We run assembly and packing cells in our customers' plants, are paid by the piece, and bear every repair and stoppage ourselves.
For these cells we need a table-top four-axis SCARA robot arm, 1,200 a year, working from our separate controller.

1. Payload 6 kg, tool included, at 600 mm reach. Tool inertia up to 0.05 kg m² about the tool axis.
2. Travel: shoulder ±120°, elbow ±130°, tool ±180°, lift 180 mm. At the top of the lift, the tool shaft's end is at least 150 mm above the table.
3. Speed: shoulder 360°/s, elbow 600°/s, lift 1 m/s, tool 2,000°/s, each reached within 0.5 s at full load.
4. Repeatability ±0.03 mm. It also presses parts home with 100 N, straight down.
5. Our tools clamp on a 16 mm h7 shaft end at least 25 mm long. A 10 mm vacuum line passes down through the shaft.
6. Our tables are closed plates: four M8 bolts on 150 x 150 mm, and two 6 mm dowels 150 mm apart, 24 mm ahead of the front bolts. Nothing may reach below.
7. Base within 200 x 350 mm, clear height 850 mm in any position, mass up to 20 kg.
8. 200 V drives, 800 W of motors in all.
9. At the forearm: two 15-pole D-sub sockets, one 6 mm air line, and four switched 4 mm air outlets for two grippers.
10. If power fails, the load stays up, and work resumes without a homing run. A fitter can free the lift by hand.
11. Indoors, 5 to 40 °C, IP20, two shifts a day.
12. Our fitters repair on site. All moving cabling must be replaceable within two hours.
13. Price up to 6,500 euros without controller.
14. The maker is a general machine builder with machining, sheet metal, welding and assembly. It buys in castings of all kinds, forgings, extrusions, mouldings, gears, springs and surface treatment.

The designer's answer:

**What 6 kg at 600 mm asks of the joints**

The worst case is the arm at full stretch. I allow 3.3 kg for the inner arm, 7.1 kg for the forearm with its drives, and 0.4 kg for the tool shaft. The overhung weight tilts the shoulder with 9.81 × (6.4 × 0.6 + 7.1 × 0.43 + 3.3 × 0.15) = 72 N m. The inertia about the shoulder is close to 4 kg m², and about the elbow 0.9 kg m².

Reaching 360°/s in 0.5 s takes 4 × 12.6 = 50 N m at the shoulder. Reaching 600°/s takes 0.9 × 21 = 19 N m at the elbow. In the lift, 1 m/s is only useful within a short stroke if it is reached in about 0.1 s, so I use 10 m/s²: 6.4 × (9.81 + 10) = 127 N.

**Two equal arms**

Both arms are 300 mm long. With the elbow folded to 150°, the tool comes within 2 × 300 × cos 75° = 155 mm of the shoulder axis. Arms of 350 and 250 mm would leave 183 mm, and so a larger dead area on the table.

The elbow motor rides on the forearm, shaft down. Placing it in the base with a belt through the inner arm would take 0.86 kg off the elbow. That is 0.86 × 0.3² = 0.08 kg m², 2% of the shoulder's inertia, and it would add a long belt that wears. The shoulder motor stands in the base, shaft up. Its tail ends 66 mm above the table, so the table plate stays closed.

**No play at the shoulder and elbow**

A planetary gearbox with one arc minute of play would move the tool by 0.17 mm at 600 mm, several times the repeatability allowed. Both joints therefore have strain wave reducers with built-in crossed roller bearings.

| Axis | Drive | Needed | Rated / peak |
|---|---|---|---|
| Shoulder | 400 W, 80:1 | 50 N m | 44 / 96 N m |
| Elbow | 200 W, 50:1 | 19 N m | 21 / 44 N m |
| Lift | 100 W, belt 1.4:1, 16 mm lead | 127 N | 146 / 433 N |
| Roll | 100 W, two belts, 10:1 | 3.5 N m | 2.9 / about 8.5 N m |

The reducers, not the motors, limit shoulder and elbow. The shoulder's fixed ring is held by twelve M3 on 62 mm. At 4 kN each they grip 12 × 4,000 × 0.15 × 0.031 = 223 N m, against a peak of 96.

**Lift and roll in one hollow shaft**

A lift screw beside a separate spline shaft needs a second column and a carriage, all at the far end of the arm. Each kilogram there adds 0.36 kg m² at the shoulder. I use one 16 mm shaft with an 11 mm bore that carries both a ball screw groove and spline grooves, with a driven nut for each. Turning the screw nut alone lifts; turning both rolls. The lift motor must therefore follow every roll movement.

The price limit speaks against a third strain wave unit for the roll. Two toothed belt stages, 18 to 60 and 24 to 72 teeth, give 10:1.

Braking the lift motor is not enough. With the screw nut held, 6.4 kg still turns the shaft with 6.4 × 9.81 × 0.016 / 2π = 0.16 N m and winds it down. A second brake of 0.32 N m sits on the roll's intermediate shaft, where the last 3:1 stage makes it 0.96 N m at the tool. A button on the forearm releases both brakes.

**Castings where the load runs, sheet and mouldings elsewhere**

Base, inner arm and forearm frame are A356 gravity die castings, milled at the joints. A billet for the inner arm would weigh 423 × 123 × 49 mm × 2.7 g/cm³ = 6.9 kg, twice the finished link. Pressure dies cost much more than gravity dies, which 1,200 a year can pay for. In return the castings need draft, 7 mm walls at the base and inner arm, and 1.5 mm of stock on milled faces.

The inner arm is open below, so the reducers' screws go in from there and its top stays closed over the shoulder. The forearm frame is an open channel, which takes the drives from above. A steel lid and the two motor plates then close it against twist.

Flat panels, lids and covers are laser-cut steel, since stamping tools would not pay. Pulleys are turned from hobbed stock. Most small drive parts are milled or turned from 6061. Two 3 mm ABS shells cover the forearm and carry no drive load.

**Cables that pass over the elbow**

Cables through the joints would need hollow reducers with their motors set aside on belts, which costs money at both joints. Instead a 25 mm conduit rises behind the base and comes down on the elbow axis. Nine cables and tubes fill 35% of its 22 mm bore, so they can twist freely. A steel bracket on the frame takes the conduit's pull, and the shell lifts off past it.

The span between the ends shrinks from 475 mm, with the arm ahead, to 200 mm at the end of the shoulder's travel. The conduit is about 960 mm long, so its crown rises from about 665 mm to an estimated 735 mm.

The valve hangs under the steel user panel, which cools it. The roll motor stands on an aluminium bridge that leads its heat into the frame.

**Stops and lost power**

Steel blocks with rubber pads meet M8 screw heads 2° beyond the shoulder's and elbow's ranges. Rubber buffers end the lift. Absolute encoders keep their turn counts from a lithium cell behind a two-screw cover. A capacitor bridges about 18 minutes while the cell is changed.

**Building and repairing it**

The shaft enters the screw nut on the bench, and the lift unit is then lowered into the frame through the spline nut. Each belt is tensioned by sliding a slotted plate or cage. The forearm, still without its upper shell, is bolted to the inner arm from below. The harness is made up with the rear panel, cable box and conduit, and is changed as one unit.

**Check against the brief**

1. Reach: met, 600 mm. Payload: to be tested. The torques above suffice for 6 kg, but the supplier must confirm the shoulder's bearing for 72 + 6.4 × 10 × 0.6 = 110 N m of tilting when the lift accelerates. Tool inertia: met, 0.05 × 70 = 3.5 N m against the roll's peak of about 8.5.
2. Travel: met for shoulder, elbow and tool, with ±140°, ±150° and ±360°. The shaft's end is 166 mm above the table at the top: met. The lift moves 200 mm: met. Its last 34 mm lie below the table's surface, but 180 mm of travel from the required 150 mm also end there, at 150 − 180 = −30 mm. Over the robot's own table only 166 mm less the tool's length can be used, unless the base stands on a plinth. With the shoulder turned far back, folding the elbow past about 120° toward the rear would drive the forearm into the conduit. The controller must bar that corner, so neither the full ranges nor quite all of the required ones can be combined there, and it must keep the tool off the base and cable box. In that corner the required travel is missed. Can the cells do without it?
3. Speed: to be tested. The targets need up to 5,100 rpm at the elbow motor, and 5,720 rpm at the lift motor when lift and roll run together. The supplier must confirm these. For one axis at a time, the acceleration is within that axis's peak torque; when shoulder and elbow move together, the controller must limit it. Heating over two shifts is to be tested.
4. Repeatability: to be tested. Pressing with 100 N: met, 146 N rated.
5. Tool end: size met, 16 mm, 29 mm free length, 11 mm bore. The supplier must confirm h7.
6. Table: met. Slots for M8 lie on 150 x 150 mm, 6 mm dowel holes 150 mm apart and 24 mm ahead of them, and the lowest screw heads end 0.3 mm above the table.
7. Size and mass: met, with a base of 170 x 293 mm, about 735 mm height and 17 kg.
8. Supply: met, 200 V and 800 W.
9. Forearm connections: met, with two 15-pole D-subs, a 6 mm air union, and four 4 mm outlets on two 5/2 valves.
10. Power failure: resuming work is met by the buffered encoders. The roll brake holds 0.96 N m against 0.16; the supplier must confirm that the lift motor's holds 0.16 / 1.4 = 0.11 N m. Freeing the lift by hand is missed in a power cut, as the release button needs 24 V, which the controller then can't give. Each arm must therefore get a 24 V battery of 1.2 Ah and its charger, to stand beside the controller and feed the button. They aren't in the model yet. The two brakes draw 0.46 A, for which a full battery holds 1.2 / 0.46 = 2.6 hours' charge. It is one more part to buy and to keep charged.
11. IP20 and 40 °C: to be tested. Two shifts a day: the life of reducers, screw and belts isn't shown, and has to be worked out from the cells' cycles.
12. Cabling within two hours: to be tested.
13. Price: not costed. Quotes for all parts have to be added up against the 6,500 euros before release. The belt-driven roll, gravity dies, laser-cut sheet and outside conduit serve it.
14. Maker: all made parts suit his shop or the trades he buys from, except the two circuit boards, for which a supplier has to be found.

Three weak spots remain:
- At the bottom of the stroke, 100 N sideways bends the shaft by 100 × 251³ / (3 × 205,000 × 2,500) = 1.0 mm, and its grooves add to that. The swing after a fast stop must be calculated before release, and the shaft thickened above its 16 mm end if it lasts too long.
- A runaway at full speed and load can shear an M8 stop screw, so the controller's limits must act first. As these may fail in the same runaway, thicker steel pins that withstand the blow must replace the stop screws. Their diameter and their cast bosses have to be worked out, and so do the stop blocks' pockets, whose walls bear 37 kN where the M8 shears at 27.
- The lift belt and the second roll belt run round the tool shaft. Changing either means lifting the shaft out, a longer repair than the harness. Its time on site is still to be established.

I have not yet put the stop pins into the model that follows. They, the release battery, the shaft's swing and the quotes hold up its release, and so does the answer about the corner by the conduit.

design.py (build123d, millimetres) builds the pieces and their assembly, and ends with product, the parts list, where each made piece names the folder of its shop programs. Its other words: bodies: what moves as one, the first standing still; joins: how the copies of a body hold; joints: a tree, each at 0 in the pose drawn; flexible: thin and springy; stops: copies that meet at the end of a range; couples: gears, screws, belts and cables; cables: drawn only; order: each copy with the way it comes from, and how far; show: about six seconds of the product at work; stands: false if it is held, hung or bolted down; mounted: what a wall, door or bench holds; in_place: wound, tied or threaded where it sits; yearly: how many are made in a year; spec: the ratings, loads, sizes and flows of such a product; drives: what moves each axis; tools: tool points with their payload; unit: two parts of one bought reducer or screw. Part 1 of 4:

FILE: design.py
import functools
import itertools
import math

from build123d import *


# Axes. Heights are above the floor. Each link has x along it from its own joint; the base faces -y.
ARM1, ARM2 = 300, 300
J1_POSE, J2_POSE, COLLAR_SLIT_POSE = -31, 29, -6
J1_RANGE, J2_RANGE, J4_RANGE, STROKE = 140, 150, 360, 200
DRAFT, CORE_DRAFT, CAST_STOCK, CAST_FILLET = 1.5, 2, 1.5, 1.5
EDGE_BREAK = 0.4  # on the castings' milled edges that a hand meets

# Base
BASE_HALF, BASE_REAR, BASE_TOP, BASE_WALL, BASE_EDGE, BASE_BOW = 64, 143, 176, 7, 7, 280
BASE_FRONT = [(-88, 0), (-87, 24), (-84, 80), (-76, 128), (-55, 163), (-8, BASE_TOP)]
FOOT_HALF, FOOT_HIGH, FOOT_CORNER, FOOT_COVE, FOOT_EDGE = 85, 10, 9, 4, 1.5
FOOT_PITCH, FOOT_SLOT_Y, FOOT_SLOT = 150, -36, (19, 10)  # M8 bolts on 150 x 150
SPOT_FACE, SPOT_FACE_Z = (25, 16), 9
FOOT_SLOTS = [(side * FOOT_PITCH / 2, FOOT_SLOT_Y + k * FOOT_PITCH) for side in (-1, 1) for k in (0, 1)]
DOWEL_D, DOWELS = 6, [(side * FOOT_PITCH / 2, -60) for side in (-1, 1)]
NECK_R, NECK_TOP, NECK_ROOT, NECK_BLEND = 54, 185, 150, 7
MARK_WIDE, MARK_FRONT, MARK_BLEND, MARK_SCREW_Z, MARK_SLOT_POSE = 10, -62, 2, 173, 120
SEAT_R, SEAT_TOP, SEAT_UNDER, SEAT_BORE, SEAT_UNDER_R = 46, 189, 176, 52, 44.5
BOTTOM_RIM, BOTTOM_CORNER, BOTTOM_RECESS = 4, 9, 4.5
BOTTOM_SCREWS = [(side * 55, y) for side in (-1, 1) for y in (-20, 105)]
WINDOW_HALF, WINDOW_Z = 42, (19, 152)
BASE_EARTH, BASE_EARTH_Z = (0, 110), 162

# Zero marks: with a pair in line, the keyed motor is within half a turn of its zero, and its encoder gives the rest
ZERO_WIDE, ZERO_DEEP, ZERO_HIGH, BASE_ZERO, ARM_ZERO = 2, 0.5, 5, (64, 72), (48, 52)

# Rear panel and cable box
SHEET, THIN_SHEET, PLATE, BEND_R = 2, 1.5, 4, 2
PANEL_HALF, PANEL_Z, PANEL_SCREW_X = 53, (13, 160), 47.5
PANEL_SCREWS = [(side * PANEL_SCREW_X, 28) for side in (-1, 1)]
BOX_SCREWS = [(side * PANEL_SCREW_X, z) for side in (-1, 1) for z in (105, 144)]
BOX_HALF, BOX_Z, BOX_DEEP, BOX_RELIEF, BOX_EARTH_Z = 35, (96, 155), 60, 0.5, 112
BASE_GLAND_Y = 175
HARNESS_SLOT, HARNESS_SLOT_Z, GROMMET_WALL, GROMMET_LIP = (56, 24), 112, 1.5, 0.8
CONNECTORS, CONNECTOR_D, CONNECTOR_PITCH = [(side * 21, 37) for side in (-1, 1)], 24, 25
REAR_DSUBS = [(side * 22, 62) for side in (-1, 1)]  # room for hoods up to 43 wide
BATTERY_Z, BATTERY_SCREW_X, HATCH, HATCH_COVER_HIGH = 83.5, 33, (76, 18), 23
HATCH_SCREWS = [(side * PANEL_SCREW_X, BATTERY_Z) for side in (-1, 1)]
AIR_INLETS, AIR_INLET_Z = [(side * BOX_HALF, BASE_GLAND_Y - side * 3) for side in (-1, 1)], 108  # one in each side wall, clear of the plugs: the user's line and the valve's
PANEL_EARTH = (0, CONNECTORS[0][1])
BOARD, BOARD_HOLES, BOARD_THICK = (68, 28), (60, 20), 1.6
BATTERY_BOARD_Z, BATTERY_BOARD_LIFT, JUNCTION_BOARD_X, JUNCTION_BOARD_LIFT = 137, 6, 104, 12

# Strain wave units: outer ring and circular spline, each with its bolt circle and its O-ring's groove; flexspline, length, wave generator's hub
J1_GEAR = dict(ring=90, ring_pcd=84, ring_seal=77, spline=70, spline_pcd=62, spline_seal=55, cup=51, long=34, hub=26, hub_z=(-6, 14), ratio=80)
J2_GEAR = dict(ring=80, ring_pcd=74, ring_seal=58, spline=60, spline_pcd=54, spline_seal=47, cup=43, long=33, hub=24, hub_z=(1, 31), ratio=50)
GEAR_BOLTS, GEAR_SPIGOT, GEAR_RING_Z, GEAR_BRIM, GEAR_TEETH, SEAL_CORD, HUB_WEB = 12, 3, 12, 3, 10, 1, 4
J1_GEAR_Z = SEAT_TOP - GEAR_SPIGOT

# Servo motors: flange, its thickness, pilot, bolt circle and screw, shaft with its shoulder, stator's and encoder's length
# Each shaft has a DIN 6885 key (width, length, depth in the shaft, depth in the hub, distance from the tip) and a tapped end (thread, depth)
SERVO_400 = dict(side=60, flange=7, pilot=50, pilot_high=3, pcd=70, screw=5, shaft=14, shaft_long=30, shoulder=14, key=(5, 14, 3, 2.3, 1.5), end=(5, 10), stator=78, brake=0, encoder=22, cap=52)
SERVO_200 = dict(SERVO_400, stator=58)
SERVO_100 = dict(side=40, flange=5, pilot=30, pilot_high=2.5, pcd=46, screw=4, shaft=8, shaft_long=25, shoulder=11, key=(2, 16, 1.2, 1, 3), end=(3, 7), stator=48, brake=0, encoder=18, cap=38)
SERVO_100_BRAKED = dict(SERVO_100, brake=32)
SHOULDER_HIGH, SOCKET, SOCKET_MOUTH, PLUG_THICK = 3.5, (4, 16, 10), (3, 12, 6), 7
ADAPTER_D, ADAPTER_THICK, ADAPTER_SPIGOT, ADAPTER_PCD, ADAPTER_BORE, HEAD_POCKET = 88, 10, 6, 78, 30, (7.5, 4)
LIP_SEAL, ADAPTER_GROOVE = (14, 24, 6), (49.6, 2, 1.8)  # DIN 3760 shaft seal; groove for an O-ring of 1.5 cord
J1_MOTOR_Z = SEAT_UNDER - ADAPTER_THICK

# Inner arm
ARM_R, ARM_BOTTOM, ARM_TOP, ARM_DRAFT, ARM_EDGE, EYE_X = 61.5, 187, 236, 4, 5, 59
ARM_WALL, ARM_CEILING, ARM_RIB, ARM_STOP_RIB, ARM_CROSS_RIBS, ARM_POCKET_CORNER = 7, 7, 4, 30, (110, 250), 4
ARM_RING_R, ARM_RING_Z, ARM_PAD_R, ARM_PAD_Z, ARM_STOP_BOSS_Z = 34, 214, (20, 36), 223, 213
COVER_R, COVER_START, COVER_CORNER, COVER_RECESS, COVER_BOSS_R = 57, ARM_CROSS_RIBS[0], 9, 4, 6.5
COVER_SCREWS = [(x, side * 50) for x in (COVER_START + 6, ARM_CROSS_RIBS[1]) for side in (-1, 1)] + [(ARM1 + 50, 0)]
SEAL_TRACK_R = 49  # a cast pad round the elbow, which is faced, kept free of paint and greased for the dust seal's lip
J2_GEAR_Z = ARM_TOP - GEAR_SPIGOT

# Hard stops: a steel block on the moving link meets two M8 heads a little beyond the range, first with a rubber pad.
# The block stands in a pocket, whose wall takes the blow (37 kN, where the M8 shears at 27); its two M6 only keep it from tipping.
J1_STOP_R, J2_STOP_R, STOP_OVERRUN, STOP_HEAD, STOP_BOSS_R = 88, 84, 2, 13, 8
STOP_BLOCK, STOP_CORNER, STOP_POCKET, STOP_PITCH, STOP_SINK, STOP_PAD, STOP_PAD_CORNER = (30, 16, 14), 3.5, 5, 15, (11, 6.5), (22, 8, 3), 1.5
STOP_SEAT, STOP_SEAT_TOP = (38, 30), 266  # the forearm frame's boss for its block
STOP_SCREWS = [(side * STOP_PITCH / 2, 0) for side in (-1, 1)]

# Forearm shells
SEAM_Z, SEAM_GAP, SHELL_WALL, SHELL_DRAFT = 298, 0.7, 3, 2
TAIL_X, NOSE_X, NOSE_LENGTH, NOSE_FULLNESS = -53, ARM2 + 5, 74, 1.87
UPPER_ROWS = [  # x, half width at the seam, cove (half width, height), shoulder (half width, height), crown, how far the creases have faded
    (TAIL_X, 61, 41, 33, 35, 104, 107, 0), (-20, 61, 41, 38, 35, 107, 109, 0), (35, 61, 41, 46, 36, 106, 109, 0), (100, 62, 42, 51, 37, 101, 105, 0),
    (170, 64, 44, 51, 39, 94, 101, 0), (220, 65, 49, 44, 42, 85, 97, 0), (260, 65, 56, 31, 45, 69, 88, 0), (NOSE_X, 65, 63, 15, 50, 45, 75, 0.15),
    (340, 65, 63, 15, 54, 34, 67, 1), (NOSE_X + NOSE_LENGTH, 65, 62, 18, 52, 35, 58, 1)]
LOWER_ROWS = [  # x, half width at the seam, depth, fullness
    (TAIL_X, 61, 42, 2.1), (-20, 61, 42, 2.1), (35, 61, 43, 2.3), (100, 62, 45, 2.4), (170, 64, 46, 2.5), (220, 65, 47, 2.5), (260, 65, 49, 2.3), (NOSE_X, 65, 53, 2),
    (340, 65, 53, 1.9), (NOSE_X + NOSE_LENGTH, 65, 53, 1.9)]
BOSS_R, BOSS_TOP, BOSS_BLEND, BOSS_ROOT = 26.5, 400, 7, 330
GUARD_Z = 344  # the boss goes on inside as a finger guard
CONE_R, CONE_BOTTOM, CONE_SLOPE, CONE_EDGE, CONE_BLEND, CONE_ROOT, CONE_HOLE, CONE_RIM = 31, 204, 8, 7, 30, 282, 44, (24.5, 1)
DECK_X, DECK, DECK_TOP, DECK_CORNER, DECK_ROOT, DECK_BLEND = 130, (98, 68), 405, 8, 380, 2
DECK_OPENING, DECK_EARTH = (76, 58), (112, -24.5)
DECK_SCREWS = [(DECK_X + a * 42, b * 27) for a in (-1, 1) for b in (-1, 1)]
VALVE_X, BUTTON_X = 158, 140
SMALL_FITTINGS = [(VALVE_X, 12 * k - 18) for k in range(4)]
LARGE_FITTINGS = [(BUTTON_X, side * 16) for side in (-1, 1)]
DECK_DSUBS = [(103, 0), (121, 0)]
DSUB_PITCH, DSUB_SIDE_ANGLE, JACK_HOLE = 33.3, 80, 3.2  # 15-pin D-sub, IEC 60807 size DA
DSUB_CUTOUT, DSUB_CUTOUT_CORNER = (28.8, 11.4), 3.35  # the standard cut-out for a socket behind its panel, which the plug's shell enters
GLAND_SEAT_R, GLAND_SEAT_Z, GLAND_THREAD, GLAND_HIGH, CONDUIT_D, CONDUIT_BORE = 26, 409, 32, 27, 25, 22  # M32 x 1.5
GLAND_PITCH, GLAND_DEEP, GLAND_SEAT_PCD, GLAND_SEAT_GAP = 1.5, 13, 43, 1
SHELL_SCREWS = [(x, side * 52) for x in (52, 241) for side in (-1, 1)]
INSERT_D, INSERT_LONG, INSERT_HOLE_DEEP, INSERT_BOSS_R, SHELL_RIB, NOTCH_D = 4, 5, 8, 4, 1.8, 7
KEEL_SCREWS, KEEL_BOSS_R, KEEL_CUP_R, LIMITER_D, LIMITER_PRESS = [(-62, 0, 261), (215, 0, 255)], 6, 5, 6.5, 0.15  # the lower shell's own screws, at the frame's faces

# Harness. Eight lines are laid loosely round the user's air tube, and fill 35% of the conduit. Twist (222 degrees at most) draws the lay in to a radius of 5.7
# or lets it out to 8.3, where there is room from 5.5 to 8.5, so no line is stretched. At each end a split clamp squeezes a rubber grip round them by 15%
LANES = {"user air": (6, None), "user 1": (4.5, 25), "bus": (5, 77), "earth": (3, 122), "J2": (4, 162), "J3": (3.5, 205), "J4": (3.5, 245), "valve air": (4, 288), "user 2": (4.5, 335)}  # diameter, angle
LANE_R, LAY_TURNS, LAY_STEP, BASE_GRIP_TURN = 6.8, 5, 85, -70  # the step keeps the lay under half a turn between two of the conduit's points
GRIP_D, GRIP_SLIT, CLAMP_BORE, CLAMP_HIGH, CLAMP_BODY, CLAMP_EARS, CLAMP_SCREW_Y = 25, 0.1, 23.5, 12, (20, 39), (6, 53), 23
POSTS, POST_ACROSS, POST_HIGH, POST_THREAD = [(68, side * 30) for side in (-1, 1)], 7, 35, 9  # each carries a tie mount beside the J3 motor
TIE_MOUNT, TIE_FLOOR, TIE_SADDLE, TIE_SLOT, TIE_BAND, TIE_HEAD, TIE_BUNDLE, TIE_BUNDLE_Z = (13, 14, 9), 2, 9, (5, 4.5), (3.6, 1), (5, 5, 4), 11.5, 12.6
TIED = {"user air": (1, 100), "user 1": (1, -15), "bus": (1, 245), "user 2": (0, 40), "valve air": (0, 115), "J4": (0, 175), "J3": (0, 230), "deck earth": (0, 280), "J2 encoder": (0, 330)}  # post, angle in its bundle

# Forearm frame
FRAME_TOP, FRAME_TAIL_X = SEAM_Z, -38
SKIRT_R, SKIRT_BOTTOM = 46, 239
PADS, PAD, PAD_Z, PAD_PITCH = [(x, side * 31) for x in (105, 232) for side in (-1, 1)], (26, 14), 248, 14
PAD_HOLES = [(x + side * PAD_PITCH / 2, y) for x, y in PADS for side in (-1, 1)]
KEEL_X, KEEL_THREAD = 126, 14  # the channel is deepest from the reduction cage on
FRAME_OUTSIDE = [(256, 13, KEEL_X), (259.5, 20, 50), (264, 35, 40), (272, 42.5, FRAME_TAIL_X), (280, 45.5, FRAME_TAIL_X), (FRAME_TOP + CAST_STOCK, 46.5, FRAME_TAIL_X)]  # height, half width, start
FRAME_INSIDE = [(264, 22), (268, 34), (275, 36), (FRAME_TOP + CAST_STOCK, 37)]  # height, half width
TROUGH, TROUGH_X, TAIL_FLOOR = [(259.5, 11), (266, 27.5)], (KEEL_X, 175), 275  # the trough takes the reduction cage
PAD_ROOT = 270
RAIL_Y, LUG_THICK, LUG_R = 41.5, 7, 4.5
J2_MOTOR_Z, MOTOR_WELL_D, DUST_SEAL_SEAT = 276, 81, (85, 3)
NOSE_OUTSIDE = [(237, 29), (250, 33.5), (262, 41.5), (277, 46.5), (FRAME_TOP + CAST_STOCK, 47.5)]  # height, radius
NOSE_BORE, NOSE_FLOOR, NUT_WELL_D, NUT_SEAT_Z = 76, 266, 58, 251
ANVIL_HOLE = 8  # in the keel: a pin backs the reduction shaft through it while its top bearing is pressed on
FRAME_EARTHS = [(-32, RAIL_Y), (32, -RAIL_Y)]  # for the harness, and for the lead to the user panel

# Ball screw spline, 16 x 16
SHAFT_D, SHAFT_BORE, SHAFT_LONG, SHAFT_BOTTOM, LEAD, HELIX_TURNS, HELIX_START = 16, 11, 400, 128, 16, 18, 215
BALL_R, BALL_PATH_R, SPLINE_GROOVES, SPLINE_GROOVE_R, TOOL_FLAT = 1.4, 8.4, 4, 1.1, (0.5, 8, 20)
COLLAR_D, COLLAR_HIGH, COLLAR_SLIT, COLLAR_SCREW_R, TOOL_END = 41, 14, 2, 13, 29
COLLAR_SEAT, COLLAR_HEAD_D, COLLAR_THREAD, COLLAR_RECESS = 5, 7.5, 13.5, (24, 2.5)
CIRCLIP, CIRCLIP_LUG, CIRCLIP_GROOVE = (15.2, 19.6, 1), (10.7, 3), 1.1  # DIN 471 16 x 1
NUT_D, NUT_FLANGE, NUT_FLANGE_THICK, NUT_RING_LONG, NUT_PCD, NUT_BOLTS, NUT_CORE = 42, 54, 4, 18, 48, 6, 32
SPLINE_NUT_LONG, SCREW_NUT_LONG, SPLINE_PULLEY_PCD, SCREW_PULLEY_PCD, BUFFER = 46, 38, 25, 25.5, (18, 32, 8)
SPLINE_NUT_Z = 217
LIFT_UP = SPLINE_NUT_Z - BUFFER[2] - (SHAFT_BOTTOM + TOOL_END + COLLAR_HIGH)
SCREW_NUT_Z = SHAFT_BOTTOM + SHAFT_LONG - COLLAR_HIGH - (STROKE - LIFT_UP) - BUFFER[2] - SCREW_NUT_LONG
HOUSING_FLANGE, HOUSING_D, HOUSING_ROOM, HOUSING_SPIGOT, HOUSING_HIGH, HOUSING_PCD = (92, 6), 62, 48, 8, 36, 84
HOUSING_ANGLES, HOUSING_BELT_WAY, HOUSING_MOUTH = (-100, -50, 0, 50, 100), 46, 56
HOUSING_DOWEL, HOUSING_DOWEL_ANGLE = (4, 16), 75  # two dowels take the lift belt's pull, toward which the frame's bore is open

# Belt drives, 3GT
BELT_PITCH, BELT_BACK, PITCH_LINE, BELT_PLAY = 3, 1.2, 0.38, 1
GROOVE_DEEP, GROOVE_R, FLANK_R, FLANK_OFFSET, TIP_R = 1.15, 0.86, 1.53, 0.61, 0.25  # the 3GT groove, 0.01 a side clear of the belt's tooth
LIFT_DRIVE, FIRST_DRIVE, SECOND_DRIVE = (30, 42, 576, 9), (18, 60, 252, 9), (24, 72, 447, 15)  # driver's teeth, follower's teeth, the belt's length and width
SECOND_Z, LIFT_Z, FIRST_Z = 268, 286, 302
LIFT_FACE, FIRST_FACE, SECOND_FACE = (drive[3] + BELT_PLAY for drive in (LIFT_DRIVE, FIRST_DRIVE, SECOND_DRIVE))
PULLEY_FLANGE, PULLEY_RIM, PULLEY_BORE, PULLEY_SPIGOT, MOTOR_HUB_D, END_GAP = 1, 2, 8, 2, 13, 0.5
NUT_HUB_D, NUT_PULLEY_BORE, NUT_PULLEY_GRIP = 36, 17, 10
SMALL_FLANGE_PRESS, FLANGE_PRESS = 0.1, 0.15  # by which a flange is tight on its seat, up to a bore of 20 and over it
SPOOL_D, SPOOL_PCD, SPOOL_RECESS, SPOOL_THREAD = 25, 14, (21, 6), 9  # the large reduction pulley's hub, which is screwed onto the small one
CAGE_LONG, CAGE_LOW, CAGE_SILL, CAGE_WINDOW_HALF, CAGE_EAR, CAGE_CORNER, CAGE_SCREW_PITCH = 42, 260.5, 266.5, 33, (47, 10), 4.5, 28
CAP_HIGH, CAP_LINTEL, CAP_X, CAP_HALF, CAP_CORNER, CAP_END, CAP_SCREW_Y, CAP_DOWEL_Y, CAP_DOWEL = 17, 11, (-29, 34), 30, 9, 5.5, 43, 37, (3, 16)
CAP_Z = FRAME_TOP + CAGE_EAR[1]
TOP_BEARING, LOW_BEARING, LOW_SHOULDER_D, REDUCTION_COLLAR, REDUCTION_PRESS = (6, 19, 6), (8, 16, 5), 13, (10, 2), 0.03
JOURNAL_FIT, SEAT_FIT, DOWEL_FIT, BALL_RIDGE = 0.004, 0.01, 0.02, 0.5  # the inner rings turn under the belts' pull, and are tight (k5); the outer rings slide (H7)
WAVE_WASHER, WAVES, WAVE_FREE, WAVE_ROOM = (15.2, 18.6, 0.3), 3, 1.5, 1  # 24 N on the top bearing's outer ring; 14 to 34 N over the stack's 0.2 of scatter
BRAKE_D, BRAKE_HIGH, BRAKE_BORE, BRAKE_PCD, BRAKE_RECESS, BRAKE_HUB_NOSE, BRAKE_HUB_LONG, BRAKE_SET_Z, BRAKE_FLAT = 39, 14, 15, 33, 3, (9, 1.5), 22, 18, (0.5, 8)
HUB_COVER_FLANGE, HUB_COVER, HUB_COVER_ROOM = 3, (22, 11), (18, 9)
PLATE_HALF, TENSION_SLOT, CAGE_SLOT, PULLEY_RELIEF_D = 47, 4, 5, 68
J3_PLATE_X, J4_PLATE_X, J4_PLATE_THICK, J4_FOOT = (42, 124), (188, 238), 7, (11, 15)
J3_MOTOR_Z, J4_MOTOR_Z = FRAME_TOP + PLATE, FRAME_TOP + J4_FOOT[1] + J4_PLATE_THICK
LID_X, LID_SLOT, LID_GAP = (175, 251), (30, 18), 0.5
LID_SCREWS = [(x, side * RAIL_Y) for x in (181, 245) for side in (-1, 1)]
J3_PLATE_SCREWS = [(x, side * RAIL_Y) for x in (52, 98) for side in (-1, 1)]
J4_PLATE_SCREWS = [(x, side * RAIL_Y) for x in (197, 230) for side in (-1, 1)]
BRACKET_HALF, BRACKET_X, BRACKET_TOP, BRACKET_THICK, BRACKET_BEND_R, BRACKET_MOUTH = 24, (-83, -58, 24), 399, 5, 5, 22
BRACKET_SCREWS = [(-76, side * 17) for side in (-1, 1)]

# Metric screws: pitch, clearance hole, cap head, hexagon key; button heads, nuts and washers
PITCH = {3: 0.5, 4: 0.7, 5: 0.8, 6: 1, 8: 1.25}
CLEAR = {3: 3.4, 4: 4.5, 5: 5.5, 6: 6.6}
HEAD = {3: 5.5, 4: 7, 5: 8.5, 6: 10, 8: 13}
KEY = {3: 2.5, 4: 3, 5: 4, 6: 5, 8: 6}
BUTTON_HEAD = {3: (5.7, 1.65, 2), 4: (7.6, 2.2, 2.5)}
PAN_HEAD, PAN_SLOT, MARK_SCREW_LONG = (8, 2.4), (1.2, 1), 5  # ISO 1580 M4
NUT = {3: (5.5, 2.4), 4: (7, 3.2)}
WASHER, TOOTHED_WASHER, STUD = {3: (7, 0.5), 4: (9, 0.8)}, (4.3, 8, 0.5), (4, 10)
STANDOFF_D, SET_SCREW_LONG, LEAD_IN, PLAY = 4.2, 5, 0.5, 0.03

# Small bought parts: how far they reach behind their panels, and where their leads enter
FITTING_DEEP, DSUB_BODY, DSUB_DEEP, CONNECTOR_DEEP, CELL_AXIS, LUG_LONG = 12, (25.8, 9.4), 7, 16, 9, 13
VALVE, VALVE_BLOCK, VALVE_SUPPLY_Y, VALVE_VENT_Y, VALVE_LEAD, BRAKE_LEAD_ANGLE = (18, 46, 28), 14, -12, 18.5, (5, -20), 150
SMALL_BUSH, LARGE_BUSH, BUSH_LONG, BUSH_PITCH, BUSH_PLAY, DSUB_THREAD = 8, 10, 6, 0.75, 0.2, 4  # threaded bushes of the unions and the button

UP, DOWN = (Align.CENTER, Align.CENTER, Align.MIN), (Align.CENTER, Align.CENTER, Align.MAX)
FLIP = Rot(180, 0, 0)


def slope(degrees):
    return math.tan(math.radians(degrees))


def polar(radius, degrees, centre=(0, 0)):
    return centre[0] + radius * math.cos(math.radians(degrees)), centre[1] + radius * math.sin(math.radians(degrees))


def circle_of(pcd, count, start=0, centre=(0, 0)):
    return [polar(pcd / 2, start + 360 * k / count, centre) for k in range(count)]


def grid(size, centre=(0, 0)):
    return [(centre[0] + a * size[0] / 2, centre[1] + b * size[1] / 2) for a in (-1, 1) for b in (-1, 1)]


def level(points, z):
    return [(x, y, z) for x, y in points]


def pulley_r(teeth):
    return teeth * BELT_PITCH / math.tau - PITCH_LINE


def centres(drive):
    """The distance between two pulleys on a belt of stock length."""
    small, large, length, _ = drive
    span = length - (small + large) * BELT_PITCH / 2
    return round((span + math.sqrt(span ** 2 - 8 * ((large - small) * BELT_PITCH / math.tau) ** 2)) / 4, 1)


def stop_angle(radius):
    """From the end of a joint's range to its stop screw."""
    return STOP_OVERRUN + math.degrees(math.asin((STOP_BLOCK[1] / 2 + STOP_PAD[2] + STOP_HEAD / 2) / radius))


J3_MOTOR_X, REDUCTION_X = ARM2 - centres(LIFT_DRIVE), ARM2 - centres(SECOND_DRIVE)
J4_MOTOR_X = REDUCTION_X + centres(FIRST_DRIVE)
CAGE_SCREWS, CAP_SCREWS, CAP_DOWELS = grid((CAGE_SCREW_PITCH, 2 * RAIL_Y)), circle_of(2 * CAP_SCREW_Y, 2, 90), circle_of(2 * CAP_DOWEL_Y, 2, 90)
SPOOL_SCREWS = circle_of(SPOOL_PCD, 4, 45)
ADAPTER_SCREWS, GLAND_SEAT_SCREWS, BRAKE_SCREWS = circle_of(ADAPTER_PCD, 4, 22.5), circle_of(GLAND_SEAT_PCD, 4, 45), circle_of(BRAKE_PCD, 2, 90)
J1_STOPS = [polar(J1_STOP_R, -90 + side * (J1_RANGE + stop_angle(J1_STOP_R))) for side in (-1, 1)]
J2_STOPS = [polar(J2_STOP_R, side * (J2_RANGE + stop_angle(J2_STOP_R)), (ARM1, 0)) for side in (-1, 1)]
J1_BLOCK_SCREWS, J2_BLOCK_SCREWS = ([(radius + x, y) for x, y in STOP_SCREWS] for radius in (J1_STOP_R, J2_STOP_R))
HOUSING_SCREWS = [polar(HOUSING_PCD / 2, angle) for angle in HOUSING_ANGLES]
HOUSING_DOWELS = [polar(HOUSING_PCD / 2, side * HOUSING_DOWEL_ANGLE) for side in (-1, 1)]
NOSE_DOWELS, NOSE_DOWEL_DEEP = [(ARM2 + x, y) for x, y in HOUSING_DOWELS], HOUSING_DOWEL[1] - HOUSING_FLANGE[1]
INLET_BUSHES = LARGE_BUSH, SMALL_BUSH
RAIL_HOLES = [*J3_PLATE_SCREWS, *J4_PLATE_SCREWS, *LID_SCREWS, *BRACKET_SCREWS, *FRAME_EARTHS, *((REDUCTION_X + x, y) for x, y in CAGE_SCREWS), *((ARM2 + x, y) for x, y in HOUSING_SCREWS)]
MARK_SCREW = Plane((0, MARK_FRONT + (MARK_SCREW_Z - NECK_ROOT) * slope(DRAFT), MARK_SCREW_Z), x_dir=(1, 0, 0), z_dir=(0, -1, slope(DRAFT))).location
REAR = Plane((0, BASE_REAR, 0), x_dir=(-1, 0, 0), z_dir=(0, 1, 0)).location  # x across, y up, z out of the base


# Features, used inside a BuildPart. Holes go down from their places.

def holes(places, d, deep):
    with Locations(*places):
        Cylinder(d / 2, deep, align=DOWN, mode=Mode.SUBTRACT)


def tapped(places, d, deep):
    """Blind tapped holes: the tap drill goes three pitches deeper."""
    holes(places, d, deep)
    holes(places, d - PITCH[d], deep + 3 * PITCH[d])


def seat(places, d, deep):
    """A bore with a lead-in."""
    holes(places, d, deep)
    with Locations(*places):
        Cone(d / 2, d / 2 + LEAD_IN, LEAD_IN, align=DOWN, mode=Mode.SUBTRACT)


def under(points, z):
    return [Pos(x, y, z) * FLIP for x, y in points]


def cones(points, z0, r0, z1, r1, mode=Mode.ADD):
    with Locations(*level(points, z0)):
        Cone(r0, r1, z1 - z0, align=UP, mode=mode)


def drafted(size, corner, points, z0, z1, draft, mode=Mode.ADD):
    """Rounded blocks that have this size at z0 and grow toward z1 by the draft."""
    with BuildPart() as block:
        with BuildSketch(Plane.XY.offset(z0)):
            RectangleRounded(*size, corner)
        extrude(amount=z1 - z0, taper=-draft)
    add([Pos(x, y) * block.part for x, y in points], mode=mode)


def stop_outline(x, z, play=0):
    with BuildSketch(Plane.XY.offset(z)) as outline:
        with Locations((x, 0)):
            RectangleRounded(STOP_BLOCK[0] - play, STOP_BLOCK[1] - play, STOP_CORNER - play / 2)
    return outline.sketch


def zero_line(x, ys, z):
    """A zero mark along y in a level face."""
    with BuildSketch(Plane.XY.offset(z)) as line:
        with Locations((x, sum(ys) / 2)):
            SlotCenterToCenter(abs(ys[1] - ys[0]), ZERO_WIDE, rotation=90)
    extrude(line.sketch, ZERO_DEEP, both=True, mode=Mode.SUBTRACT)


def half_section(points, plane=Plane.XZ):
    """A face through (radius, height) points, to revolve."""
    return plane * Face(Wire.make_polygon(points))


def sharp_edges(solid, inner=False):
    """The edges at which two faces meet in an outer, or an inner, corner."""
    normals = {}
    for face in solid.faces():
        for edge in face.edges():
            normals.setdefault(edge, []).append(face.normal_at(edge @ 0.5))
    return [edge for edge, pair in normals.items() if pair[0].dot(pair[-1]) < 0.95 and solid.is_inside(edge @ 0.5 + (pair[0] - pair[-1]).normalized() / 20) == inner]


def round_room(room, low, top):
    """Rounds a room's edges between two heights, which are the casting's inside corners."""
    fillet([edge for edge in sharp_edges(room) if low + 0.1 < (edge @ 0.5).Z < top - 0.1], CAST_FILLET)


def faces_at(solid, z):
    """The level faces at this height."""
    return solid.faces().filter_by(Plane.XY).filter_by_position(Axis.Z, z - 0.01, z + 0.01)


def stadium(x0, x1, r, z):
    """A face with half-round ends about x0 and x1."""
    with BuildSketch(Plane.XY.offset(z)) as outline:
        with Locations(((x0 + x1) / 2, 0)):
            SlotCenterToCenter(x1 - x0, 2 * r)
    return outline.sketch


# Base

def base_plan(half, inset, corner):
    """An outline with the base's bowed front and straight rear."""
    with BuildSketch() as plan:
        Rectangle(2 * half, 2 * (BASE_REAR - inset))
        with Locations((0, BASE_FRONT[0][0] + BASE_BOW)):
            Circle(BASE_BOW - inset, mode=Mode.INTERSECT)
        fillet(plan.vertices(), corner)
    return plan.sketch


def base_bow(inset):
    """The bowed front, which rolls over into the top."""
    (front, _), (crest, _) = BASE_FRONT[0], BASE_FRONT[-1]
    foot, knee, *roll = [(crest + (y - crest) * (1 - inset / (crest - front)), z * (1 - inset / BASE_TOP)) for y, z in BASE_FRONT]
    lean, axis_y, low = (knee[0] - foot[0]) / knee[1], front + BASE_BOW, -2 * CAST_STOCK
    with BuildPart() as bow:
        with BuildSketch(Plane.YZ):
            with BuildLine():
                Spline(knee, *roll, tangents=((lean, 1), (1, 0)))
                Polyline(roll[-1], (axis_y, roll[-1][1]), (axis_y, low), (foot[0] + low * lean, low), knee)
            make_face()
        revolve(axis=Axis((0, axis_y, 0), (0, 0, 1)), revolution_arc=180)
    return bow.part.rotate(Axis((0, axis_y, 0), (0, 0, 1)), -90)


@functools.cache
def base_skin():
    low, front = -CAST_STOCK, BASE_FRONT[0][0]
    with BuildPart() as skin:
        with BuildSketch(Plane.XZ.offset(-BASE_REAR)) as section:
            half = [(FOOT_HALF + 20, low), (FOOT_HALF + 20, FOOT_HIGH), (BASE_HALF, FOOT_HIGH), (BASE_HALF - NECK_TOP * slope(DRAFT), FOOT_HIGH + NECK_TOP)]
            Polygon(*half, *((-x, z) for x, z in half[::-1]), align=None)
            fillet([v for v in section.vertices() if abs(abs(v.X) - BASE_HALF) < 1e-6], FOOT_COVE)
        extrude(amount=BASE_REAR - front + 10)
        add(base_bow(0), mode=Mode.INTERSECT)
        fillet([e for e in sharp_edges(skin.part) if e.center().Z > FOOT_HIGH - 1 and abs(e.center().X) < FOOT_HALF + 19], BASE_EDGE)
        outline = extrude(Pos(0, 0, low) * base_plan(FOOT_HALF, -1, FOOT_CORNER), 2 * FOOT_HIGH, taper=DRAFT, mode=Mode.PRIVATE)
        add(Solid.make_box(400, 400, FOOT_HIGH + 3, Plane((-200, -200, low))) - outline, mode=Mode.SUBTRACT)
        cones([(0, 0)], NECK_ROOT, NECK_R + (NECK_TOP - NECK_ROOT) * slope(DRAFT), NECK_TOP, NECK_R)
        fillet([e for e in skin.edges() if all(abs(math.hypot((e @ t).X, (e @ t).Y) - NECK_R - 0.5) < 0.5 and (e @ t).Z < NECK_TOP - 1 for t in (0, 0.5, 1)) and e.geom_type != GeomType.LINE], NECK_BLEND)
        cones([(0, 0)], NECK_TOP, SEAT_R + 0.5, SEAT_TOP + CAST_STOCK, SEAT_R)
        fillet([e for e in skin.edges().filter_by(GeomType.CIRCLE) if abs(e.radius - SEAT_R - 0.5) < 1e-3], CAST_FILLET)
        drafted((MARK_WIDE, 14), 2, [(0, MARK_FRONT + 7)], NECK_ROOT, NECK_TOP - 0.5, -DRAFT)
        fillet([e for e in sharp_edges(skin.part, inner=True) if (e @ 0.5).Z < NECK_TOP - 1], MARK_BLEND)
        fillet([e for e in sharp_edges(skin.part) if FOOT_HIGH / 2 < (e @ 0.5).Z < FOOT_HIGH + 1], FOOT_EDGE)
    return skin.part


@functools.cache
def base_room():
    low, half, rear = -CAST_STOCK, BASE_HALF - BASE_WALL, BASE_REAR - BASE_WALL + 1
    with BuildPart() as room:
        with BuildSketch(Plane.XY.offset(low)):
            Rectangle(2 * half, 2 * rear)
        extrude(amount=NECK_TOP, taper=DRAFT)
        add(base_bow(BASE_WALL), mode=Mode.INTERSECT)
        fillet([e for e in sharp_edges(room.part) if e.center().Z > 0], FOOT_COVE)
        cones([(0, 0)], NECK_ROOT - 20, SEAT_UNDER_R + 3, SEAT_UNDER - 1, SEAT_UNDER_R + 1.5)
        cones([(0, 0)], SEAT_UNDER - 1, SEAT_BORE / 2 - 1, SEAT_TOP + CAST_STOCK, SEAT_BORE / 2 - 1.8)
        cones(BOTTOM_SCREWS, BOTTOM_RECESS - CAST_STOCK, 5, BASE_TOP, 8, Mode.SUBTRACT)
        cones(J1_STOPS, BASE_TOP - 12, STOP_BOSS_R, BASE_TOP, STOP_BOSS_R + 1, Mode.SUBTRACT)
        cones([BASE_EARTH], BASE_EARTH_Z, 6, BASE_TOP, 7, Mode.SUBTRACT)
        round_room(room.part, low, SEAT_TOP)
    return room.part


def base_window():
    with BuildPart() as window:
        with BuildSketch(Plane(REAR)):
            with Locations((0, sum(WINDOW_Z) / 2)):
                RectangleRounded(2 * WINDOW_HALF + 1, WINDOW_Z[1] - WINDOW_Z[0] + 1, 5)
        extrude(amount=-14, taper=3)
    return window.part


def bottom_outline(play):
    return base_plan(BASE_HALF - BOTTOM_RIM - play, BOTTOM_RIM + play, BOTTOM_CORNER - play)


def make_base():
    with BuildPart() as base:
        add(base_skin())
        add([base_room(), base_window()], mode=Mode.SUBTRACT)
        split(bisect_by=Plane.XY)
        extrude(bottom_outline(0), BOTTOM_RECESS, mode=Mode.SUBTRACT)
        with BuildSketch():
            with Locations(*FOOT_SLOTS):
                SlotOverall(*FOOT_SLOT, rotation=90)
            with Locations(*DOWELS):
                Circle(DOWEL_D / 2)
        extrude(amount=FOOT_HIGH + 1, mode=Mode.SUBTRACT)
        with BuildSketch(Plane.XY.offset(SPOT_FACE_Z)):
            with Locations(*FOOT_SLOTS):
                SlotOverall(*SPOT_FACE, rotation=90)
        extrude(amount=FOOT_COVE / 2, mode=Mode.SUBTRACT)
        chamfer([*faces_at(base.part, 0).edges(), *(edge for face in faces_at(base.part, SPOT_FACE_Z) for edge in face.inner_wires().edges())], EDGE_BREAK)
        tapped(under(BOTTOM_SCREWS, BOTTOM_RECESS), 4, 8)
        holes([(0, 0, SEAT_TOP + CAST_STOCK)], 2 * NECK_R, CAST_STOCK)
        seat([(0, 0, SEAT_TOP)], J1_GEAR["spline"], GEAR_SPIGOT)
        seat(under([(0, 0)], SEAT_UNDER), SEAT_BORE, SEAT_TOP - SEAT_UNDER)
        holes([(0, 0, SEAT_UNDER)], 2 * SEAT_UNDER_R, CAST_STOCK)
        holes(level(circle_of(J1_GEAR["spline_pcd"], GEAR_BOLTS), SEAT_TOP), CLEAR[3], SEAT_TOP - SEAT_UNDER)
        holes(level(ADAPTER_SCREWS, SEAT_TOP), 4, SEAT_TOP - SEAT_UNDER)
        holes(level(J1_STOPS, BASE_TOP), 8, 13)
        zero_line(0, BASE_ZERO, BASE_TOP)
        holes([REAR * Pos(x, z) for x, z in PANEL_SCREWS + BOX_SCREWS + HATCH_SCREWS], 4, 12)
        tapped([MARK_SCREW], 4, 7)
        tapped(under([BASE_EARTH], BASE_EARTH_Z), 4, 8.5)
    return base.part


def flat_sheet(outline, thick, rounds=(), slots=(), windows=(), cutouts=()):
    """Sheet with round holes (d, places), slots (length, width, places), windows (size, places) and cut-outs (sketch, places)."""
    with BuildPart() as sheet:
        with BuildSketch():
            add(outline)
            for d, places in rounds:
                with Locations(*places):
                    Circle(d / 2, mode=Mode.SUBTRACT)
            for length, width, places in slots:
                with Locations(*places):
                    SlotOverall(length, width, mode=Mode.SUBTRACT)
            for size, places in windows:
                with Locations(*places):
                    RectangleRounded(*size, 1.5, mode=Mode.SUBTRACT)
            for sketch, places in cutouts:
                with Locations(*places):
                    add(sketch, mode=Mode.SUBTRACT)
        extrude(amount=thick)
    return sheet.part


def rounded(x, y, corner):
    """A rectangle from x[0] to x[1] and y[0] to y[1]."""
    with BuildSketch() as outline:
        with Locations((sum(x) / 2, sum(y) / 2)):
            RectangleRounded(x[1] - x[0], y[1] - y[0], corner)
    return outline.sketch


def dsub_cutout(turn=0):
    """Its wide side lies toward -y before it is turned, as the socket's does."""
    with BuildSketch() as cutout:
        Trapezoid(*(size - 2 * DSUB_CUTOUT_CORNER for size in DSUB_CUTOUT), DSUB_SIDE_ANGLE, rotation=turn)
        offset(amount=DSUB_CUTOUT_CORNER)
    return cutout.sketch


def make_bottom_plate():
    return flat_sheet(bottom_outline(0.5), SHEET, [(CLEAR[4], BOTTOM_SCREWS)])


REAR_JACKS = [(x + side * DSUB_PITCH / 2, z) for x, z in REAR_DSUBS for side in (-1, 1)]
CONNECTOR_SCREWS = [spot for centre in CONNECTORS for spot in grid((CONNECTOR_PITCH, CONNECTOR_PITCH), centre)]
BATTERY_SCREWS = [(side * BATTERY_SCREW_X, BATTERY_Z) for side in (-1, 1)]
PANEL_STANDOFFS = grid(BOARD_HOLES, (0, BATTERY_BOARD_Z))


def make_rear_panel():
    rounds = [(CLEAR[4], PANEL_SCREWS + BOX_SCREWS + HATCH_SCREWS), (STUD[0], [PANEL_EARTH]), (CONNECTOR_D + 0.5, CONNECTORS), (JACK_HOLE, REAR_JACKS), (CLEAR[3], CONNECTOR_SCREWS), (STANDOFF_D, PANEL_STANDOFFS)]
    windows, cutouts = [(HATCH, [(0, BATTERY_Z)])], [(dsub_cutout(), REAR_DSUBS)]
    return flat_sheet(rounded((-PANEL_HALF, PANEL_HALF), PANEL_Z, 5), SHEET, rounds, [(*HARNESS_SLOT, [(0, HARNESS_SLOT_Z)])], windows, cutouts)


def make_battery_cover():
    """It carries the cell's holder, and comes off by two screws of its own."""
    outline = rounded((-PANEL_HALF, PANEL_HALF), (BATTERY_Z - HATCH_COVER_HIGH / 2, BATTERY_Z + HATCH_COVER_HIGH / 2), 3)
    return flat_sheet(outline, SHEET, [(CLEAR[4], HATCH_SCREWS), (CLEAR[3], BATTERY_SCREWS)])


def bent_strip(points, thick, radius):
    """The section of a bent strip whose middle runs through these points."""
    with BuildSketch() as section:
        with BuildLine():
            FilletPolyline(*points, radius=radius + thick / 2)
        trace(line_width=thick)
    return section.sketch


BOX_FRONT, BOX_WALLS = BASE_REAR + SHEET, (BOX_Z[0] + SHEET, BOX_Z[1] - PLATE)
BOX_STUD = Pos(0, BOX_EARTH_Z, BOX_DEEP)


def make_cable_box():
    """x across, y up, z out from the rear panel: a hat section, onto which roof and floor are welded along its three walls."""
    mid = SHEET / 2
    with BuildPart() as box:
        half = [(PANEL_HALF, mid), (BOX_HALF - mid, mid), (BOX_HALF - mid, BOX_DEEP - mid)]
        extrude(Plane.XZ.offset(-BOX_WALLS[1]) * bent_strip(half + [(-x, z) for x, z in half[::-1]], SHEET, BEND_R), BOX_WALLS[1] - BOX_WALLS[0], dir=(0, -1, 0))
        holes(level(BOX_SCREWS, SHEET), CLEAR[4], SHEET)
        holes([BOX_STUD], STUD[0], SHEET)
        for (x, y), bush_d in zip(AIR_INLETS, INLET_BUSHES):
            holes([Pos(-x, AIR_INLET_Z, y - BOX_FRONT) * Rot(0, math.copysign(90, -x), 0)], bush_d + BUSH_PLAY, SHEET)
    return box.part


def box_outline():
    return rounded((-BOX_HALF, BOX_HALF), (BOX_RELIEF, BOX_DEEP), BEND_R + SHEET)


def make_box_roof():
    return flat_sheet(box_outline(), PLATE, [(GLAND_THREAD + 0.5, [(0, BASE_GLAND_Y - BOX_FRONT)])])


def make_box_floor():
    return flat_sheet(box_outline(), SHEET)


def adapter_profile():
    """Outside and inside of the J1 motor's adapter, (radius, height) from the motor's face up."""
    r, spigot, top, (groove_d, groove_wide, groove_z) = ADAPTER_D / 2, (SEAT_BORE - PLAY) / 2, ADAPTER_THICK + ADAPTER_SPIGOT, ADAPTER_GROOVE
    pilot, seal, step, c = SERVO_400["pilot"] / 2, LIP_SEAL[1] / 2, SERVO_400["pilot_high"] + 0.5, LEAD_IN
    outside = [(r - c, 0), (r, c), (r, ADAPTER_THICK - c), (r - c, ADAPTER_THICK), (spigot, ADAPTER_THICK), (spigot, ADAPTER_THICK + groove_z), (groove_d / 2, ADAPTER_THICK + groove_z),
               (groove_d / 2, ADAPTER_THICK + groove_z + groove_wide), (spigot, ADAPTER_THICK + groove_z + groove_wide), (spigot, top - c), (spigot - c, top)]
    inside = [(pilot + c, 0), (pilot, c), (pilot, step), (seal + c, step), (seal, step + c), (seal, step + LIP_SEAL[2]), (seal - 2, step + LIP_SEAL[2]), (seal - 2, ADAPTER_THICK + 2),
              (ADAPTER_BORE / 2, ADAPTER_THICK + 2), (ADAPTER_BORE / 2, top)]
    return outside, inside


def make_motor_adapter():
    outside, inside = adapter_profile()
    with BuildPart() as adapter:
        revolve(half_section(outside + inside[::-1]))
        holes(level(ADAPTER_SCREWS, ADAPTER_THICK), CLEAR[4], ADAPTER_THICK)
        holes(level(circle_of(SERVO_400["pcd"], 4, 45), ADAPTER_THICK), 5, ADAPTER_THICK)
        holes(level(circle_of(J1_GEAR["spline_pcd"], GEAR_BOLTS), ADAPTER_THICK), *HEAD_POCKET)
    return adapter.part


# Inner arm

@functools.cache
def arm_skin():
    with BuildPart() as skin:
        extrude(stadium(0, ARM1, ARM_R + CAST_STOCK * slope(ARM_DRAFT), ARM_BOTTOM - CAST_STOCK), ARM_TOP - ARM_BOTTOM + CAST_STOCK, taper=ARM_DRAFT)
        fillet(skin.edges().group_by(Axis.Z)[-1], ARM_EDGE)
        cones([(ARM1, 0)], ARM_TOP, SEAL_TRACK_R, ARM_TOP + CAST_STOCK, SEAL_TRACK_R - CAST_STOCK)
    return skin.part

@functools.cache
def arm_room():
    """The cup for the J1 reducer, and pockets between the ribs."""
    low, ceiling, gear_top, inside = ARM_BOTTOM - CAST_STOCK, ARM_TOP - ARM_CEILING, J1_GEAR_Z + J1_GEAR["long"], ARM_R - ARM_WALL
    (pad_in, pad_out), seat_r = ARM_PAD_R, J1_GEAR["ring"] / 2
    with BuildPart() as room:
        with BuildSketch(Plane.XY.offset(low)) as pockets:
            add(stadium(0, ARM1, inside, 0))
            Circle(inside + ARM_RIB + 1, mode=Mode.SUBTRACT)
            Rectangle(2 * ARM_CROSS_RIBS[0], ARM_STOP_RIB, mode=Mode.SUBTRACT)
            Rectangle(2 * ARM_CROSS_RIBS[1], ARM_RIB, mode=Mode.SUBTRACT)
            with Locations(*((x, 0) for x in ARM_CROSS_RIBS)):
                Rectangle(ARM_RIB, 2 * ARM_R, mode=Mode.SUBTRACT)
            with Locations(*COVER_SCREWS):
                Circle(COVER_BOSS_R, mode=Mode.SUBTRACT)
            fillet([v for v in pockets.vertices() if abs(v.X - ARM1) > 1], ARM_POCKET_CORNER)
        extrude(amount=ceiling - low, taper=CORE_DRAFT)
        revolve(half_section([(0, low), (inside, low), (inside - 1, ARM_RING_Z - 1), (seat_r - 1, ARM_RING_Z - 1), (seat_r - 1.3, gear_top - 1), (ARM_RING_R + 1, gear_top - 1), (ARM_RING_R, ceiling), (0, ceiling)]))
        revolve(half_section([(ARM1 + r, z) for r, z in ((pad_in - 2, ceiling), (pad_in, ARM_PAD_Z - 1), (pad_out - 2, ARM_PAD_Z - 1), (pad_out, ceiling))]), Axis((ARM1, 0, 0), (0, 0, 1)), mode=Mode.SUBTRACT)
        cones(J2_STOPS, ARM_STOP_BOSS_Z, STOP_BOSS_R, ceiling, STOP_BOSS_R + 0.5, Mode.SUBTRACT)
        round_room(room.part, low, ARM_TOP)
    return room.part


def cover_outline(play):
    with BuildSketch() as outline:
        add(stadium(COVER_START, ARM1, COVER_R - play, 0))
        split(bisect_by=Plane.YZ.offset(COVER_START + play))
        fillet(outline.vertices().group_by(Axis.X)[0], COVER_CORNER - play)
    return outline.sketch


def make_inner_arm():
    gear_top = J1_GEAR_Z + J1_GEAR["long"]
    with BuildPart() as arm:
        add(arm_skin())
        add(arm_room(), mode=Mode.SUBTRACT)
        split(bisect_by=Plane.XY.offset(ARM_BOTTOM))
        extrude(Pos(0, 0, ARM_BOTTOM) * cover_outline(0), COVER_RECESS, mode=Mode.SUBTRACT)
        seat(under([(0, 0)], ARM_RING_Z - 1), J1_GEAR["ring"], gear_top - ARM_RING_Z + 1)
        tapped(under(circle_of(J1_GEAR["ring_pcd"], GEAR_BOLTS), gear_top), 3, 10)
        extrude(stop_outline(J1_STOP_R, ARM_BOTTOM), STOP_POCKET, mode=Mode.SUBTRACT)
        chamfer(faces_at(arm.part, ARM_BOTTOM).edges(), EDGE_BREAK)
        tapped(under(J1_BLOCK_SCREWS, ARM_BOTTOM + STOP_POCKET), 6, 15)
        tapped(under(COVER_SCREWS, ARM_BOTTOM + COVER_RECESS), 4, 9)
        holes([(ARM1, 0, ARM_PAD_Z)], 2 * ARM_PAD_R[1] + 1, CAST_STOCK)
        holes([(ARM1, 0, ARM_TOP + CAST_STOCK)], 2 * SEAL_TRACK_R + 1, CAST_STOCK)
        seat([(ARM1, 0, ARM_TOP)], J2_GEAR["spline"], GEAR_SPIGOT)
        holes(level(circle_of(J2_GEAR["spline_pcd"], GEAR_BOLTS, centre=(ARM1, 0)), ARM_TOP), CLEAR[3], ARM_TOP - ARM_PAD_Z)
        tapped(level(J2_STOPS, ARM_TOP), 8, 15)
        tapped([(EYE_X, 0, ARM_TOP)], 5, 10)
        holes(under([(-ARM_R, 0)], ARM_BOTTOM), ZERO_WIDE, ZERO_HIGH)
        zero_line(ARM1, [-y for y in ARM_ZERO], ARM_TOP)
    return arm.part


def make_arm_cover():
    return flat_sheet(cover_outline(0.5), THIN_SHEET, [(CLEAR[4], COVER_SCREWS)])


def make_stop_block():
    with BuildPart() as block:
        extrude(stop_outline(0, 0, 2 * PLAY), STOP_BLOCK[2])
        chamfer(block.edges().group_by(Axis.Z)[0], LEAD_IN)
        holes(level(STOP_SCREWS, STOP_BLOCK[2]), CLEAR[6], STOP_BLOCK[2])
        holes(level(STOP_SCREWS, STOP_BLOCK[2]), *STOP_SINK)
    return block.part


def make_stop_pad():
    long, high, thick = STOP_PAD
    return flat_sheet(rounded((-long / 2, long / 2), (-high / 2, high / 2), STOP_PAD_CORNER), thick)


# Forearm shells

def row_at(rows, x):
    """The row at x, on smooth curves through the given rows that start level and never overshoot."""
    rates = [[(v - u) / (b[0] - a[0]) for u, v in zip(a, b)] for a, b in zip(rows, rows[1:])]
    leads = [[0] * len(rows[0]), *([2 * p * q / (p + q) if p * q > 0 else 0 for p, q in zip(a, b)] for a, b in zip(rates, rates[1:])), rates[-1]]
    k = max(i for i, row in enumerate(rows[:-1]) if row[0] <= x)
    h = rows[k + 1][0] - rows[k][0]
    t = (x - rows[k][0]) / h
    return [(1 + 2 * t) * (1 - t) ** 2 * a + t * (1 - t) ** 2 * h * p + t * t * (3 - 2 * t) * b + t * t * (t - 1) * h * q
            for a, b, p, q in zip(rows[k], rows[k + 1], leads[k], leads[k + 1])][1:]


def to_oval(y, z, width, high, fullness):
    """The factor that brings a point onto an oval."""
    return (abs(y / width) ** fullness + abs(z / high) ** fullness) ** (-1 / fullness)


def upper_profile(x):
    """Poles from the seam over bulge, cove, flank and shoulder to the crown."""
    width, cove_y, cove_z, edge_y, edge_z, crown, faded = row_at(UPPER_ROWS, x)
    cove, edge, flank = math.acos(cove_y / width), math.asin(edge_z / crown), math.hypot(edge_y - cove_y, edge_z - cove_z)

    def ease(creased, plain):
        return creased + (plain - creased) * faded

    bulge = [(width * math.cos(cove * t), cove_z * math.sin(cove * t) / math.sin(cove)) for t in (0, 0.3, 0.6, 0.87, 1)]
    side = [(cove_y + (edge_y - cove_y) * t, cove_z + (edge_z - cove_z) * t) for t in (ease(5 / flank, 0.25), 0.5, ease(1 - 4 / flank, 0.75), 1)]
    turns = [edge + (math.pi / 2 - edge) * t for t in (ease(0.09, 0.14), 0.3, 0.53, 0.76, 1)]
    roof = [(edge_y * math.cos(a) / math.cos(edge), crown * math.sin(a)) for a in turns]
    return [(y * (k := ease(1, to_oval(y, z, width, crown, NOSE_FULLNESS))), z * k) for y, z in bulge + side + roof]


def lower_profile(x):
    """Poles from the seam down to the keel."""
    width, depth, fullness = row_at(LOWER_ROWS, x)
    oval = [(width * math.cos(k * math.pi / 16), depth * math.sin(k * math.pi / 16)) for k in range(9)]
    return [(y * (k := to_oval(y, z, width, depth, fullness)), z * k) for y, z in oval]


def hull_section(side, x, wall):
    """The arch across the forearm at x; with wall, that of the room inside."""
    def poles(x):
        closing = math.sqrt(1 - (max(x - NOSE_X, 0) / NOSE_LENGTH) ** 2)
        points = upper_profile(x) if side > 0 else lower_profile(x)
        points[1] = (points[0][0] - points[1][1] * slope(SHELL_DRAFT), points[1][1])
        return [Vector(x, y * closing, z * closing) for y, z in points]

    here, behind, ahead = poles(x), poles(max(x - 0.01, TAIL_X)), poles(x + 0.01)
    ring = [here[0] * 2 - here[1], *here, Vector(x, -here[-2].Y, here[-2].Z)]
    across = [(after - point).normalized() + (point - before).normalized() for before, point, after in zip(ring, here, ring[2:])]
    moved = [point + (b - a).cross(way).normalized() * wall for point, a, b, way in zip(here, behind, ahead, across)]
    station, rim = sum(p.X for p in moved) / len(moved) if x > TAIL_X else x, SEAM_Z - SEAM_GAP * (side < 0)
    half = [(station, p.Y, rim + side * p.Z * (k > 0)) for k, p in enumerate(moved)]
    arch = half + [(station, -y, z) for _, y, z in half[-2::-1]]
    spans = len(arch) - 3
    return Wire([Edge.make_bspline(arch, [0] * 3 + list(range(spans + 1)) + [spans] * 3, 3), Edge.make_line(arch[-1], arch[0])])


def hull(side, wall):
    """The forearm above (1) or below (-1) the seam: a loft that closes at the nose, and a half-round tail."""
    stations = [TAIL_X + (NOSE_X - TAIL_X) * k / 22 for k in range(22)] + [NOSE_X + NOSE_LENGTH * math.sin(math.radians(a)) for a in range(0, 89, 11)]
    with BuildPart() as body:
        add(Solid.make_loft([hull_section(side, x, wall) for x in stations]))
        end = body.faces().filter_by(Plane.YZ).sort_by(Axis.X)[0]
        revolve(end.split(Plane.XZ, Keep.BOTTOM), Axis((TAIL_X, 0, 0), (0, 0, 1)), 180)
    return body.part


def round_shaft(solid):
    """The edge in which the shaft's boss or cone meets the hull."""
    return [e for e in solid.edges().filter_by(GeomType.BSPLINE) if all(math.hypot((e @ t).X - ARM2, (e @ t).Y) < 50 for t in (0, 0.3, 0.6))]


def upper_body(wall):
    """The upper shell's outside; with wall, the room in it."""
    with BuildPart() as body:
        add(hull(1, wall))
        cones([(ARM2, 0)], BOSS_ROOT, BOSS_R - wall + (BOSS_TOP - BOSS_ROOT) * slope(1), BOSS_TOP, BOSS_R - wall)
        fillet(round_shaft(body.part), BOSS_BLEND + wall)
        drafted((DECK[0] - 2 * wall, DECK[1] - 2 * wall), DECK_CORNER - wall, [(DECK_X, 0)], DECK_TOP - wall + DECK_BLEND, DECK_ROOT, SHELL_DRAFT)
        fillet([e for e in sharp_edges(body.part, inner=True) if abs((e @ 0.5).X - DECK_X) < DECK[0]], DECK_BLEND)
        with Locations((DECK_X, 0, DECK_TOP - wall)):
            Box(DECK[0] + 4 * DECK_BLEND, DECK[1] + 4 * DECK_BLEND, 2 * DECK_BLEND, align=UP, mode=Mode.SUBTRACT)
    return body.part


@functools.cache
def upper_skin():
    return upper_body(0)


@functools.cache
def upper_room():
    with BuildPart() as room:
        add(upper_body(SHELL_WALL))
        guard = BOSS_R - SHELL_WALL + (BOSS_TOP - GUARD_Z) * slope(1)
        cones([(ARM2, 0)], GUARD_Z, guard + 1.5, BOSS_TOP, guard + 2.1, Mode.SUBTRACT)
        cones([(ARM2, 0)], GUARD_Z, guard, BOSS_TOP, BOSS_R - SHELL_WALL)
        hole, top = INSERT_D / 2, SEAM_Z + 48
        boss = half_section([(hole, SEAM_Z), (INSERT_BOSS_R, SEAM_Z), (INSERT_BOSS_R + 0.5, top), (hole - 0.5, top), (hole, SEAM_Z + INSERT_LONG)])
        add([Pos(x, y) * Solid.revolve(boss, 360, Axis.Z) for x, y in SHELL_SCREWS], mode=Mode.SUBTRACT)
        drafted((SHELL_RIB, 12), 0.5, [(x, y + math.copysign(9, y)) for x, y in SHELL_SCREWS], SEAM_Z + 1, top, 0.6, Mode.SUBTRACT)
        boss_z = DECK_TOP - INSERT_HOLE_DEEP - 2
        drafted((9, 9), 4, [(x + math.copysign(0.7, x - DECK_X), y + math.copysign(0.7, y)) for x, y in DECK_SCREWS], boss_z, DECK_TOP, 1, Mode.SUBTRACT)
    return room.part


def upper_openings():
    with BuildPart() as openings:
        drafted(DECK_OPENING, DECK_CORNER, [(DECK_X, 0)], DECK_TOP - SHELL_WALL - 1, DECK_TOP + 1, 3)
        cones([(0, 0)], BRACKET_TOP - 1, GLAND_SEAT_R + GLAND_SEAT_GAP - 0.3, GLAND_SEAT_Z + 1, GLAND_SEAT_R + GLAND_SEAT_GAP + 0.2)  # the shell lifts off over the gland and up the conduit
        with Locations(*level(DECK_SCREWS, DECK_TOP - INSERT_HOLE_DEEP)):
            Cylinder(INSERT_D / 2, INSERT_HOLE_DEEP + 1, align=UP)
    return openings.solids()


def make_upper_shell():
    with BuildPart() as shell:
        add(upper_skin())
        add([upper_room(), *upper_openings()], mode=Mode.SUBTRACT)
    return shell.part


def lower_body(wall):
    """The lower shell's outside; with wall, the room in it."""
    with BuildPart() as body:
        add(hull(-1, wall))
        radius = CONE_R - wall + wall * slope(CONE_SLOPE)
        cones([(ARM2, 0)], CONE_BOTTOM + wall, radius, CONE_ROOT, radius + (CONE_ROOT - CONE_BOTTOM - wall) * slope(CONE_SLOPE))
        fillet(round_shaft(body.part), CONE_BLEND + wall)
        fillet(body.edges().sort_by(Axis.Z)[0], CONE_EDGE - wall)
    return body.part


@functools.cache
def lower_skin():
    radius, high = CONE_RIM
    with BuildPart() as skin:
        add(lower_body(0))
        cones([(ARM2, 0)], CONE_BOTTOM - high, radius - high * slope(CONE_SLOPE), CONE_BOTTOM, radius)
    return skin.part
